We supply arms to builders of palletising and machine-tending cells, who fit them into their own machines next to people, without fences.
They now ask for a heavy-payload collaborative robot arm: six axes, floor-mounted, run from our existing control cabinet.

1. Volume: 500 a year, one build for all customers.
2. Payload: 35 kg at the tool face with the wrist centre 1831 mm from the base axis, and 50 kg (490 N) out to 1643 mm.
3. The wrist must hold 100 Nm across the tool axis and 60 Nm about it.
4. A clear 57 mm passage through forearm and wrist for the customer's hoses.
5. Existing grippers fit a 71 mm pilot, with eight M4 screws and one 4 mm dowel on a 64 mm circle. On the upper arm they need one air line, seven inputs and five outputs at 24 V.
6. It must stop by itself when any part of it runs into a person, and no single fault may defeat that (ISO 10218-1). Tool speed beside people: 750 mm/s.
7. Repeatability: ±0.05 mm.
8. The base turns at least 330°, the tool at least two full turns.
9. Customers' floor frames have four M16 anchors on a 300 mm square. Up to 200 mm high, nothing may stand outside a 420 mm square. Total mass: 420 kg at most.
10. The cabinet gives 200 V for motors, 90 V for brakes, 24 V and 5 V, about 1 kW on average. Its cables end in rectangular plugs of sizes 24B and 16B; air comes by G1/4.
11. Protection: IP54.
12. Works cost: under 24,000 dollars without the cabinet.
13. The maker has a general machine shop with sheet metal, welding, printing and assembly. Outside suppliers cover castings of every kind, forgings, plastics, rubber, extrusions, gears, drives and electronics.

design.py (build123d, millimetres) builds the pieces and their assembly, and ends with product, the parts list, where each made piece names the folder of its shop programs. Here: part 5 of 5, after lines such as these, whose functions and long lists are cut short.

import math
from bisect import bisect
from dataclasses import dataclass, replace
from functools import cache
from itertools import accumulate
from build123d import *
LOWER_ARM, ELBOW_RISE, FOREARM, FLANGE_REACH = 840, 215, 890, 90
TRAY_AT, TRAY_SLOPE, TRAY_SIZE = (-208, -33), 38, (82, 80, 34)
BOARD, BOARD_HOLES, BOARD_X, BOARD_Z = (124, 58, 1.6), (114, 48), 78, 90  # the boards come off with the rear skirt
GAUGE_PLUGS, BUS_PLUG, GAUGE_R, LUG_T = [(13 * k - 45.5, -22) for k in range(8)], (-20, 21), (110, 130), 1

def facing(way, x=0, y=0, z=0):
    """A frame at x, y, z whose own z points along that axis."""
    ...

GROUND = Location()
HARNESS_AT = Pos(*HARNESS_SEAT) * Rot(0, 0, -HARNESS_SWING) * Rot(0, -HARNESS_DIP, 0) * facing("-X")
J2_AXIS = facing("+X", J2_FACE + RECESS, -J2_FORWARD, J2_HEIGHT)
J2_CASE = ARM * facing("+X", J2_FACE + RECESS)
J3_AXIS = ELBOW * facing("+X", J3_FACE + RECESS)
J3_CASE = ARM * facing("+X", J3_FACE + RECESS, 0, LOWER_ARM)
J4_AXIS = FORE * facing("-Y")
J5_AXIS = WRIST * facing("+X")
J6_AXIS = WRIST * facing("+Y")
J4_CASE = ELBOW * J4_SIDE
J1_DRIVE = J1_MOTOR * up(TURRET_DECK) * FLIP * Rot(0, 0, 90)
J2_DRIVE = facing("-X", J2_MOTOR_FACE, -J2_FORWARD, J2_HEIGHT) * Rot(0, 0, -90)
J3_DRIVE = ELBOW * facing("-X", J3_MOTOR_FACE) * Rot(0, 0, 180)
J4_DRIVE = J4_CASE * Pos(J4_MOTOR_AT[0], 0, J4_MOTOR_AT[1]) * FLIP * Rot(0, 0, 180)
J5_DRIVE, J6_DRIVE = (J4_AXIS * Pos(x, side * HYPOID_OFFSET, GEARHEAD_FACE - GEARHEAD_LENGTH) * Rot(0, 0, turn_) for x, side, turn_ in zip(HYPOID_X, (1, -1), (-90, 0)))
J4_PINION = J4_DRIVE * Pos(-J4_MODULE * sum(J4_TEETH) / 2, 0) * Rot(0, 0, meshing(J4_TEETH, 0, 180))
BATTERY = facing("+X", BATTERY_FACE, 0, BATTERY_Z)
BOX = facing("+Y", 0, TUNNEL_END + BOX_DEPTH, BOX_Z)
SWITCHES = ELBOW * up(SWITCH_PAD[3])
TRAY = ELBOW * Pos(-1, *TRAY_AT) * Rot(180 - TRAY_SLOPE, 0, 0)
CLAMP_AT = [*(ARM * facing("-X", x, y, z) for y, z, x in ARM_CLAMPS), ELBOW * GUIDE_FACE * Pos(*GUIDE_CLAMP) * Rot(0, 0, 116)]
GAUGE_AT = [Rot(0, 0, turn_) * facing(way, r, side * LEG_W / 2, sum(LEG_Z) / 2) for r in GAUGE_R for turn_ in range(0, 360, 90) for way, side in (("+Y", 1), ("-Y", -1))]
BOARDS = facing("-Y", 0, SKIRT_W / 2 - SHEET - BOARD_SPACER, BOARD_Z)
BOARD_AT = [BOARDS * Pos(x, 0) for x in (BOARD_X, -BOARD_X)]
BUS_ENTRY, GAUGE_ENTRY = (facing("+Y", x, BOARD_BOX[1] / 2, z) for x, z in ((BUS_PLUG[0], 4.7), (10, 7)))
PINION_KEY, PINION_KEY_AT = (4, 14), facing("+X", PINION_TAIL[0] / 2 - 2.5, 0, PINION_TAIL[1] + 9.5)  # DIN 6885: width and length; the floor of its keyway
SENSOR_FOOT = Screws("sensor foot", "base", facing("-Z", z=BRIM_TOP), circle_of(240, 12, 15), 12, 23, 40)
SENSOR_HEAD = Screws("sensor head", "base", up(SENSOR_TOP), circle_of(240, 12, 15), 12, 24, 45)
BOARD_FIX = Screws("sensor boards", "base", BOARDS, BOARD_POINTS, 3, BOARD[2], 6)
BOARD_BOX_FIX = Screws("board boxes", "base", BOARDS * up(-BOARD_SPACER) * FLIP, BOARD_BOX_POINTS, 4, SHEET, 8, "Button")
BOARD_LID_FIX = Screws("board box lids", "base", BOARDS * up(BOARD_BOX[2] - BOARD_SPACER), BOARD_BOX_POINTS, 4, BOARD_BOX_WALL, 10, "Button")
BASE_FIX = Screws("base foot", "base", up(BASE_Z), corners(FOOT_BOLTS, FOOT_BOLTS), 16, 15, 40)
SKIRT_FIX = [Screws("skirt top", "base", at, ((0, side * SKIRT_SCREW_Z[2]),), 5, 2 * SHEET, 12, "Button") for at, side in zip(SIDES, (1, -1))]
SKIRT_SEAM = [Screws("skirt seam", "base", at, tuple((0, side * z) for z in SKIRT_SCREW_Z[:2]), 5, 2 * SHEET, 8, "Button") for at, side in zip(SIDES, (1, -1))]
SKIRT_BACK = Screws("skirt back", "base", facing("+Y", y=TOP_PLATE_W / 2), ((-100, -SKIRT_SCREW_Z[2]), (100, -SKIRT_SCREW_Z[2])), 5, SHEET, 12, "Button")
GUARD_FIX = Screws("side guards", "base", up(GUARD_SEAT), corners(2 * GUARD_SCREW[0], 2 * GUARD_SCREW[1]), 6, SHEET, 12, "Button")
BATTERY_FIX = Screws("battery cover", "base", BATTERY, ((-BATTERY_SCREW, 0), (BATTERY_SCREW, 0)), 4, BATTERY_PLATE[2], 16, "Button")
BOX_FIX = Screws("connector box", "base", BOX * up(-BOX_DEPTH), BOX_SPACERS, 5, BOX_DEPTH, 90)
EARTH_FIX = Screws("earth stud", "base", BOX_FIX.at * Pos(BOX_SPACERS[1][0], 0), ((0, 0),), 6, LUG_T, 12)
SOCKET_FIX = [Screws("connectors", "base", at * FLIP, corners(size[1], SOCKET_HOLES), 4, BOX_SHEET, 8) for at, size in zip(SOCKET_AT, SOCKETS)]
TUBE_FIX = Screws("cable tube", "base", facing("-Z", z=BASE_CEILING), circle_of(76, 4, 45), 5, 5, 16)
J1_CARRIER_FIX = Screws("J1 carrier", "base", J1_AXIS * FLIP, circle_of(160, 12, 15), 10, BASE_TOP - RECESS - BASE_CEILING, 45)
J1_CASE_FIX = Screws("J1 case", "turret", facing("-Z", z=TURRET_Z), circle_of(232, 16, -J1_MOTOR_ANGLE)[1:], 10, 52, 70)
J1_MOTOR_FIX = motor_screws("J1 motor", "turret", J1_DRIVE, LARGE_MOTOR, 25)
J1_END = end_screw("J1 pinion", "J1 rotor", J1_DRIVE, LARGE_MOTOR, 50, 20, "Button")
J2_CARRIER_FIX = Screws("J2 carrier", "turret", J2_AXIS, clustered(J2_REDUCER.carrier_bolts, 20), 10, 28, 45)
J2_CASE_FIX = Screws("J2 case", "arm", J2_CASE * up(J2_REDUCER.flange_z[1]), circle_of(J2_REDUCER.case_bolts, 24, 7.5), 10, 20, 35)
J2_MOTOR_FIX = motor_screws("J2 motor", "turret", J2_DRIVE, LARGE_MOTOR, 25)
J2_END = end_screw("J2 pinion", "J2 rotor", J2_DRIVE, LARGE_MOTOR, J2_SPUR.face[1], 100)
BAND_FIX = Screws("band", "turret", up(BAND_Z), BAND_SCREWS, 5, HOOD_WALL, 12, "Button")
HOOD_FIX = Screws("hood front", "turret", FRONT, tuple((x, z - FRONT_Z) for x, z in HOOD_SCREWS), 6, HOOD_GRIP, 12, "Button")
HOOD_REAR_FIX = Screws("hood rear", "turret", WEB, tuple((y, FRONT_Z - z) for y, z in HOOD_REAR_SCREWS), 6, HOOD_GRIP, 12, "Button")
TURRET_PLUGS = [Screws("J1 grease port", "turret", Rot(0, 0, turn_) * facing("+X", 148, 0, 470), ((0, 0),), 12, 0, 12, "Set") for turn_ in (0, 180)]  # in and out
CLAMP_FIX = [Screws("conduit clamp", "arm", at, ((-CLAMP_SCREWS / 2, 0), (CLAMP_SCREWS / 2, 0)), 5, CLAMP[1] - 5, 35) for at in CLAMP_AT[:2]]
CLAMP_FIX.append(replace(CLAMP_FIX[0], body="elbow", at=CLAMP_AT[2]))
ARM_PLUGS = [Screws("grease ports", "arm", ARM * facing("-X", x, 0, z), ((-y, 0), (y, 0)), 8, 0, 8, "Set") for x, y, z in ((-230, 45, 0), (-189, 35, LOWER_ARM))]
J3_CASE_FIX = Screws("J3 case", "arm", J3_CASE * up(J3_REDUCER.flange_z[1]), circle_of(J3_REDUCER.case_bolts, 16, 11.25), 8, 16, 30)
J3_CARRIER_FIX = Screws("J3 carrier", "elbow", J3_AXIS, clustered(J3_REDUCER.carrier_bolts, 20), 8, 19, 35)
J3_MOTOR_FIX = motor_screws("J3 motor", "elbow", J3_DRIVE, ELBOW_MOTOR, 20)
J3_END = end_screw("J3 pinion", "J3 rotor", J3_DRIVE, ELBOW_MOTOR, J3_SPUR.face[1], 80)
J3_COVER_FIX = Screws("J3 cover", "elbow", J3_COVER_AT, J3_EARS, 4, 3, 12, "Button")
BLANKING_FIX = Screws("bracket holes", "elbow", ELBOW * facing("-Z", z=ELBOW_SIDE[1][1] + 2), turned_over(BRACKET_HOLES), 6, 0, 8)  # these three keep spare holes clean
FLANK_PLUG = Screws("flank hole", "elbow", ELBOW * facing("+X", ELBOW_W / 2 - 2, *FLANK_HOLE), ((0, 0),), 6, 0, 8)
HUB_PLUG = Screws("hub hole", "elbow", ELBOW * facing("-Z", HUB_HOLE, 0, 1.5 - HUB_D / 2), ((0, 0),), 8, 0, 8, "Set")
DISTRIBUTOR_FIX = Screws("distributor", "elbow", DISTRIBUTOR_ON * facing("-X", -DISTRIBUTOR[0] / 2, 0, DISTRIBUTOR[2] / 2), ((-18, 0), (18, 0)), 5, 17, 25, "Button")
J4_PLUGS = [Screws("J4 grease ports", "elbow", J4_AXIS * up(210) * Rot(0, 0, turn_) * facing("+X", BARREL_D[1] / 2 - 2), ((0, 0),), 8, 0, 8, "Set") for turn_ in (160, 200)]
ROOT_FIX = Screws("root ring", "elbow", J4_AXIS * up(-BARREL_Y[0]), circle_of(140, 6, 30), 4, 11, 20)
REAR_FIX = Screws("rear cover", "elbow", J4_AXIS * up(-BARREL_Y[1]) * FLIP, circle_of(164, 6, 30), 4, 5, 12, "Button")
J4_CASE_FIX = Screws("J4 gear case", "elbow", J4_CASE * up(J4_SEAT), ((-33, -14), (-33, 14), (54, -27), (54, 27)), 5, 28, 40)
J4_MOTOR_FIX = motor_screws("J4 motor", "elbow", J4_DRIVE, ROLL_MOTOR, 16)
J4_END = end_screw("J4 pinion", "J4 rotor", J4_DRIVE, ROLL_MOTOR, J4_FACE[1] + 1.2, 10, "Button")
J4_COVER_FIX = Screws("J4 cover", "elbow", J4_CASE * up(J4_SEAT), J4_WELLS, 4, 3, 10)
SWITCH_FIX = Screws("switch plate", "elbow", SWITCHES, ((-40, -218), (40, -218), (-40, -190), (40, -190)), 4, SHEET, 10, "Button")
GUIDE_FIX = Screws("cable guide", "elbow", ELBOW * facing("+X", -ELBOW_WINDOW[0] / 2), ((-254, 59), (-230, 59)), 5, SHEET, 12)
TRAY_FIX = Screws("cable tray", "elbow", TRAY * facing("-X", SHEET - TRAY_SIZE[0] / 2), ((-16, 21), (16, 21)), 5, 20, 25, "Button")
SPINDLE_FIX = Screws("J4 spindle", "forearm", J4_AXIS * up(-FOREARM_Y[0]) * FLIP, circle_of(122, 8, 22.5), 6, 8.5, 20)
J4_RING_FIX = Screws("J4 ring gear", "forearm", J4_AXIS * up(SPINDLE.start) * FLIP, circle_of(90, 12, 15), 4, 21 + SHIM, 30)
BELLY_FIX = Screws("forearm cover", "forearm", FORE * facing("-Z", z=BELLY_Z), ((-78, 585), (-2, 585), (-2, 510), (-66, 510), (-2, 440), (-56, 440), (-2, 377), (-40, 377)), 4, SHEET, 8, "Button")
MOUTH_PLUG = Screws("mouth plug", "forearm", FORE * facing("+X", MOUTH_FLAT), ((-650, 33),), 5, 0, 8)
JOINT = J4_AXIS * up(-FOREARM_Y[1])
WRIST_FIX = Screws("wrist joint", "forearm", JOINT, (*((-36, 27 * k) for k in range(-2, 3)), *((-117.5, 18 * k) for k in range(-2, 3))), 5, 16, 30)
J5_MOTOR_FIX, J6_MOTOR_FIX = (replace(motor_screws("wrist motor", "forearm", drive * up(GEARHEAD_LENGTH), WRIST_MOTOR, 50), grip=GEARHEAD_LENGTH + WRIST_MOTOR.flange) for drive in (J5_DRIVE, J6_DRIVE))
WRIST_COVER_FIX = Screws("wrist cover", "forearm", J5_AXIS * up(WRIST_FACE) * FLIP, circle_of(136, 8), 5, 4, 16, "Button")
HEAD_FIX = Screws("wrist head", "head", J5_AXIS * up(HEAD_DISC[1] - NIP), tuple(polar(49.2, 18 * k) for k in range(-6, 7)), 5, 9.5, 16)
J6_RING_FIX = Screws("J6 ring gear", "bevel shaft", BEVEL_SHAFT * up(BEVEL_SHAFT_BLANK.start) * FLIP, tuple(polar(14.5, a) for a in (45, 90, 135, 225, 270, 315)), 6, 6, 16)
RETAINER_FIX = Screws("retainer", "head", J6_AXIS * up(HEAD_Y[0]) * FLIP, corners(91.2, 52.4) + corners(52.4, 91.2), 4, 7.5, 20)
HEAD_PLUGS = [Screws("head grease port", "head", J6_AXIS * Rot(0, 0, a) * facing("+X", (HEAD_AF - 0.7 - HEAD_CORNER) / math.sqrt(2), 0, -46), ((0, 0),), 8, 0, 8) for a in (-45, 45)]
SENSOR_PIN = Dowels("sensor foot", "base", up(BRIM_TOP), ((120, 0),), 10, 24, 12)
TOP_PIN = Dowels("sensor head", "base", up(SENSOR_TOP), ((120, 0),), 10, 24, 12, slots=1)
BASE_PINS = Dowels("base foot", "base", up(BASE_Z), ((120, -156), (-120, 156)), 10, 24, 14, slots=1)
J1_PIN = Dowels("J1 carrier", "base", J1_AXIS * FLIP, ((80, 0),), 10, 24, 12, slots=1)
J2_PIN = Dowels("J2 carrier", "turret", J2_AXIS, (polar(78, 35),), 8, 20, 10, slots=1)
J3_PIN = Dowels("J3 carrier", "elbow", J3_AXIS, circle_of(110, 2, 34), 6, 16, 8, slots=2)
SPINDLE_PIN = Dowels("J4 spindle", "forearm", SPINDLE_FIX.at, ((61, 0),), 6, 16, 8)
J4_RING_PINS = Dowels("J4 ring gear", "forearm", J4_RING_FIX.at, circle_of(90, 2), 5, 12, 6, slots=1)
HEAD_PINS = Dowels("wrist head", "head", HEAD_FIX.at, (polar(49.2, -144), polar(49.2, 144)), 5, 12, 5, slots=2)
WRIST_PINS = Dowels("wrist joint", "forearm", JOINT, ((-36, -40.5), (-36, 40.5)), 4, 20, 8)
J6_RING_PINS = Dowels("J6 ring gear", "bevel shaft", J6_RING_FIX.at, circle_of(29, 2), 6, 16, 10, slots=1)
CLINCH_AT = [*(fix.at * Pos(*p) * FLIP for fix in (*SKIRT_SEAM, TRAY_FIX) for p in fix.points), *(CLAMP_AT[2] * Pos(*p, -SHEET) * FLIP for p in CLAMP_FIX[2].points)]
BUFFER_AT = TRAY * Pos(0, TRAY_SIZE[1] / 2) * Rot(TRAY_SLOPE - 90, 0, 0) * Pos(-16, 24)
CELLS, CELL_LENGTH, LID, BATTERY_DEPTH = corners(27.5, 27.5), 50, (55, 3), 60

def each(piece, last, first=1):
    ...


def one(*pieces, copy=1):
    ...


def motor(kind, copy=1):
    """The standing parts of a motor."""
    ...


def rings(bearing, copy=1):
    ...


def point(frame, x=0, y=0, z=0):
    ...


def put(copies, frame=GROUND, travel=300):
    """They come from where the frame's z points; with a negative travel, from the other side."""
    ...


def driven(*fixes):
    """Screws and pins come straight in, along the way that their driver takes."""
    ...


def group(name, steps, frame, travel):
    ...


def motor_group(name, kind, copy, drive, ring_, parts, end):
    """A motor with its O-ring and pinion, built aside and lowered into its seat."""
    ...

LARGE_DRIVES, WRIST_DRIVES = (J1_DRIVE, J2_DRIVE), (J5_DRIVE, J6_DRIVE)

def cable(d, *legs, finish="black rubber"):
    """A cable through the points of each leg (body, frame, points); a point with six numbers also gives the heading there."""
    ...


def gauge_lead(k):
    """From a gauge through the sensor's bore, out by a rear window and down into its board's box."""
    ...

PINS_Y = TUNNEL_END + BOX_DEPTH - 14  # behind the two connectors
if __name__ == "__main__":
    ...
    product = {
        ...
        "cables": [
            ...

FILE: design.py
            cable(4, ("base", BATTERY, (0, 0, -BATTERY_DEPTH, 0, 0, -1)), ("base", GROUND, (56, 40, 296), (36, 150, 280), (14, PINS_Y, 272, 0, 1, 0))),  # cells
            cable(4, ("base", GROUND, (-44, PINS_Y, 332, 0, -1, 0), (-68, 222, 340)), ("base", EARTH_FIX.at, (0, -18, 2, 0, 1, 0)), finish="#9ac21e plastic"),  # protective earth
            *(cable(6, ("base", GROUND, (x, PINS_Y, 272, 0, -1, 0), (x, 120, 268), (x / 2, 14, 226, 0, -0.3, -1), (x / 2, 8, 170), (0.5 * rise, 52, 104, rise, 60, -20), (rise, 106, 98, 0, 1, 0), (rise, 132, 124, 0, 0, 1), (rise, 132, 150, 0, 0, 1)),
                    ("base", at * BUS_ENTRY, (0, 0, 22, 0, 0, -1)), ("base", at, (*BUS_PLUG, BOARD[2] + 3, 0, -1, 0))) for x, rise, at in zip((-24, -34), (84, -122), BOARD_AT)),  # sensor boards
            *(gauge_lead(k) for k in range(len(GAUGE_AT)))],
        "order": [
            {"put": one("Floor plate")}, *driven(SENSOR_PIN),
            *group("sensor", [{"put": one("Sensor body")}, *(put([f"Strain gauge-{k}"], at, 20) for k, at in enumerate(GAUGE_AT, 1)), *driven(TOP_PIN)], GROUND, 100),
            *driven(SENSOR_FOOT), put(one("Top plate")), *driven(SENSOR_HEAD, BASE_PINS), put(each("Foam strip", 4), GROUND, 30),
            *group("front skirt", [{"put": one("Front skirt")}, *(put([f"Clinch nut-{k}"], at, 10) for k, at in enumerate(CLINCH_AT[:4], 1))], facing("-Y"), 400),
            *group("rear skirt", [
                {"put": one("Rear skirt")}, put(each("Board box", 2), BOARDS, 40), *driven(BOARD_BOX_FIX), put(each("Bus gland", 2) + each("Gauge gland", 2), GROUND, 30),
                put(each("Sensor board", 2), BOARDS, 40), *driven(BOARD_FIX), put(each("Board box lid", 2), BOARDS, 20), *driven(BOARD_LID_FIX)], facing("+Y"), 100),

            *driven(*SKIRT_FIX, *SKIRT_SEAM, SKIRT_BACK),
            *group("J1", [
                {"put": one("J1 reducer carrier", "J1 reducer case", "J1 reducer input")}, put(one("J1 centre gear")), put(rings("J1 gear bearing")), put(one("J1 case O-ring")),
                *group("turret", [{"put": one("Turret")}, put(one("J1 seal"), GROUND, -100), put(one("Harness gland"), HARNESS_AT, 40), *driven(*TURRET_PLUGS)], GROUND, 100),
                *driven(J1_CASE_FIX, J1_PIN), put(one("J1 carrier O-ring"), GROUND, -50), put(one("Base"), GROUND, -100), *driven(J1_CARRIER_FIX),
                put(one("Tube O-ring"), GROUND, -50), put(one("Cable tube"), GROUND, -300), *driven(TUBE_FIX)], GROUND, 100),
            *driven(BASE_FIX), put(each("Side guard", 2), GROUND, 20), *driven(GUARD_FIX),
            put(one("Battery case"), BATTERY, 100), put(each("Cell", 4), BATTERY, 100), put(one("Battery lid"), BATTERY, 60), put(one("Battery cover"), BATTERY, 60), *driven(BATTERY_FIX),
            put(one("Earth lug"), BOX, 20), *driven(EARTH_FIX), put(each("Box spacer", 4), BOX, 100),
            *group("connector box", [{"put": one("Connector box")}, put(one("Power connector", "Signal connector"), BOX, 60), *driven(*SOCKET_FIX), put(one("Air union"), BOX, 60), put(one("Panel nut"), BOX, -100)], BOX, 100),
            *driven(BOX_FIX),
            *motor_group("J1 motor", "Large", 1, J1_DRIVE, ["Large motor O-ring-1"], one("J1 pinion", "J1 end washer"), J1_END), *driven(J1_MOTOR_FIX),
            *group("lower arm", [
                {"put": one("Lower arm")},
                *(step for joint, case, fix, pin in (("J2", J2_CASE, J2_CASE_FIX, J2_PIN), ("J3", J3_CASE, J3_CASE_FIX, J3_PIN)) for step in (
                    *group(f"{joint} reducer", [{"put": [*one(f"{joint} reducer case", f"{joint} reducer carrier"), *each(f"{joint} reducer crank", 3)]}, put(one(f"{joint} case O-ring"), case, -100),
                                                put(one(f"{joint} carrier O-ring"), case, 50), *driven(pin)], case, 150), *driven(fix))),
                put(each("Pipe clamp", 2), CLAMP_AT[0], 60), *driven(*CLAMP_FIX[:2], *ARM_PLUGS)], J2_AXIS, -200),
            *driven(J2_CARRIER_FIX), put(one("Hood band")), *driven(BAND_FIX),
            *motor_group("J2 motor", "Large", 2, J2_DRIVE, ["Large motor O-ring-2"], one("J2 pinion"), J2_END), *driven(J2_MOTOR_FIX),
            *group("elbow", [
                {"put": one("Elbow housing")}, put(rings("J4 bearing"), J4_AXIS, 100), put(rings("J4 bearing", 2), J4_AXIS, -200),
                *group("root ring", [{"put": one("Root ring")}, put(one("J4 front seal"), J4_AXIS, 60)], J4_AXIS, 60), *driven(ROOT_FIX),
                put(one("Distributor"), J4_AXIS, 200), *driven(DISTRIBUTOR_FIX),
                *group("cable tray", [{"put": one("Cable tray")}, *(put([f"Clinch nut-{k}"], CLINCH_AT[k - 1], 10) for k in (5, 6)), put(one("Buffer"), BUFFER_AT, 40), put(["Thin nut-2"], BUFFER_AT, -20)],
                       TRAY * Rot(TRAY_SLOPE, 0, 0) * facing("+Y"), 200), *driven(TRAY_FIX),
                *group("cable guide", [{"put": one("Cable guide")}, *(put([f"Clinch nut-{k}"], CLINCH_AT[k - 1], 10) for k in (7, 8)), put(["Pipe clamp-3"], CLAMP_AT[2], 60), *driven(CLAMP_FIX[2])], J4_AXIS, 200),
                *driven(GUIDE_FIX, BLANKING_FIX, FLANK_PLUG, HUB_PLUG, *J4_PLUGS),
                *group("switch plate", [{"put": one("Switch plate")}, put(one("Red button", "Lamp"), SWITCHES, 60), put(each("Panel nut", 3, 2), SWITCHES, -60)], SWITCHES, 60), *driven(SWITCH_FIX)], J3_AXIS, 300),
            put(each("Carrier washer", 12), J3_AXIS, 30), *driven(J3_CARRIER_FIX), *motor_group("J3 motor", "Elbow", 1, J3_DRIVE, one("Elbow motor O-ring"), one("J3 pinion"), J3_END), *driven(J3_MOTOR_FIX),
            *group("forearm", [
                {"put": one("Forearm")}, *driven(SPINDLE_PIN, WRIST_PINS, MOUTH_PLUG), put(one("Liner grommet"), J4_AXIS, -200), put(one("J4 spindle"), J4_AXIS, -100), *driven(SPINDLE_FIX, J4_RING_PINS),
                put(one("Cable seal"), J4_AXIS, -120)], J4_AXIS, 300),
            *(put([copy], J4_AXIS, -200) for copy in one("J4 preload shim", "J4 gear shim", "J4 ring gear")), *driven(J4_RING_FIX), put(one("J4 rear seal"), J4_AXIS, -120), put(["J4 pinion shim-2"], J4_PINION, -60),
            *group("J4 shaft", [{"put": one("J4 hypoid pinion")}, *(put(rings("J4 pinion bearing", k), J4_PINION, -60) for k in (2, 1))], J4_PINION, -100),
            *(put([copy], J4_PINION, -60) for copy in one("J4 pinion shim", "Bearing cap", "J4 wheel", "Thin nut", "J4 gear case")), *driven(J4_CASE_FIX),
            *motor_group("J4 motor", "Roll", 1, J4_DRIVE, one("Roll motor O-ring"), one("J4 pinion", "J4 end washer"), J4_END), *driven(J4_MOTOR_FIX),
            *group("wrist motors", [{"put": one("Motor plate")}, *(step for k, drive, fix in ((1, J5_DRIVE, J5_MOTOR_FIX), (2, J6_DRIVE, J6_MOTOR_FIX)) for step in (
                *group(f"J{4 + k} motor", [{"put": [*motor("Wrist", k), f"Wrist motor rotor-{k}"]}, put([f"Wrist motor O-ring-{k}"], drive, 40),
                                           put(one("Gearhead case", "Gearhead sun", "Gearhead output", copy=k), drive, 60), put([f"Wrist motor O-ring-{k + 2}"], drive, 40)], drive, -100), *driven(fix)))], JOINT, 300),
            *group("wrist", [
                {"put": one("Wrist case")}, put(one("J5 shim"), J5_AXIS, -80), put(rings("J5 bearing"), J5_AXIS, -80),
                *group("ring gears", [
                    {"put": one("J5 ring gear")}, *driven(HEAD_PINS), put(rings("Bevel bearing"), J5_AXIS, 60),
                    *group("bevel shaft", [{"put": one("Bevel shaft")}, *driven(J6_RING_PINS), put(["Shim-1"], J5_AXIS, -60)], J5_AXIS, 80),
                    *(put(copies, J5_AXIS, -60) for copies in (["Bevel spacer-1"], ["Shim-2"], rings("Bevel bearing", 2), ["Shim-3"], ["J6 ring gear-1"])), *driven(J6_RING_FIX)], J5_AXIS, -100),
                *(step for k, drive in enumerate(WRIST_DRIVES, 1) for step in (
                    put([f"Pinion shim-{2 * k}"], drive, -130),
                    *group(f"J{4 + k} shaft", [{"put": one(f"J{4 + k} hypoid pinion")}, *(put(rings("Pinion bearing", 4 * k - j), drive, -150) for j in (0, 1)), put(one("Pinion spacer", "Outer spacer", copy=k), drive, -150),
                                               *(put(rings("Pinion bearing", 4 * k - j), drive, -150) for j in (2, 3)), put([f"Pinion nut-{k}"], drive, -40),
                                               put([f"Pinion key-{k}"], drive * PINION_KEY_AT, 20)], drive, -200),
                    put([f"Pinion shim-{2 * k - 1}"], drive, -40))),
                *group("wrist cover", [{"put": one("Wrist cover")}, put(one("Wrist cover O-ring"), J5_AXIS, 40)], J5_AXIS, -60), *driven(WRIST_COVER_FIX),
                put(one("J5 seal"), J5_AXIS, 60), put(one("J5 seal ring"), J5_AXIS, 60),
                *group("head", [{"put": one("Wrist head")}, put(one("J6 rear seal"), J6_AXIS, -80), *driven(*HEAD_PLUGS)], J5_AXIS, 80), *driven(HEAD_FIX),
                *group("flange", [{"put": one("Tool flange")}, put(one("Flange sleeve"), J6_AXIS, 60), *(put(copies, J6_AXIS, -60) for copies in (["J6 shim-1"], rings("J6 bearing"), ["Flange nut-1"]))], J6_AXIS, -100),
                *group("retainer", [{"put": one("Retainer")}, put(one("J6 seal"), J6_AXIS, -30)], J6_AXIS, -60), *driven(RETAINER_FIX)], JOINT, 100),
            *driven(WRIST_FIX), put(one("Liner"), J4_AXIS, -450),
            *group("rear cover", [{"put": one("Rear cover")}, put(["Air union-2", "Tool connector-1"], J4_AXIS, -60), put(each("Panel nut", 5, 4), J4_AXIS, 60)], J4_AXIS, -60), *driven(REAR_FIX),
            put(one("Cover O-ring"), BELLY_FIX.at, 40), put(one("Forearm cover"), BELLY_FIX.at, 40), *driven(BELLY_FIX),
            put(one("J4 motor cover"), J4_CASE, 200), *driven(J4_COVER_FIX),
            put(one("J3 motor cover"), J3_AXIS, 200), *driven(J3_COVER_FIX),
            put(one("Hood"), GROUND, 300), put(each("Hood washer", 2), HOOD_FIX.at, 20), put(each("Hood washer", 4, 3), HOOD_REAR_FIX.at, 20), *driven(HOOD_FIX, HOOD_REAR_FIX)],
        "show": [
            {"move": {"J1": -95, "J2": 55, "J3": -10, "J5": 54.5}, "seconds": 1.6},
            {"move": {"J2": 25, "J3": -5, "J5": 79.5, "J6": 90}, "seconds": 0.9},
            {"move": {"J1": 95, "J2": 45, "J3": -20, "J4": 90, "J5": 45, "J6": -180}, "seconds": 2.2},
            {"move": {"J1": 0, "J2": 0, "J3": 0, "J4": 0, "J5": 0, "J6": 0}, "seconds": 1.5}],
        "spec": {"loads": [{"on": "Tool flange-1", "newtons": 490, "way": [0, 0, -1], "at": point(J6_AXIS, z=-FLANGE_REACH)}], "grams": 380000, "volts": 200, "watts": 1000, "ip": 54},
        "stands": False,
        "mounted": one("Floor plate")}
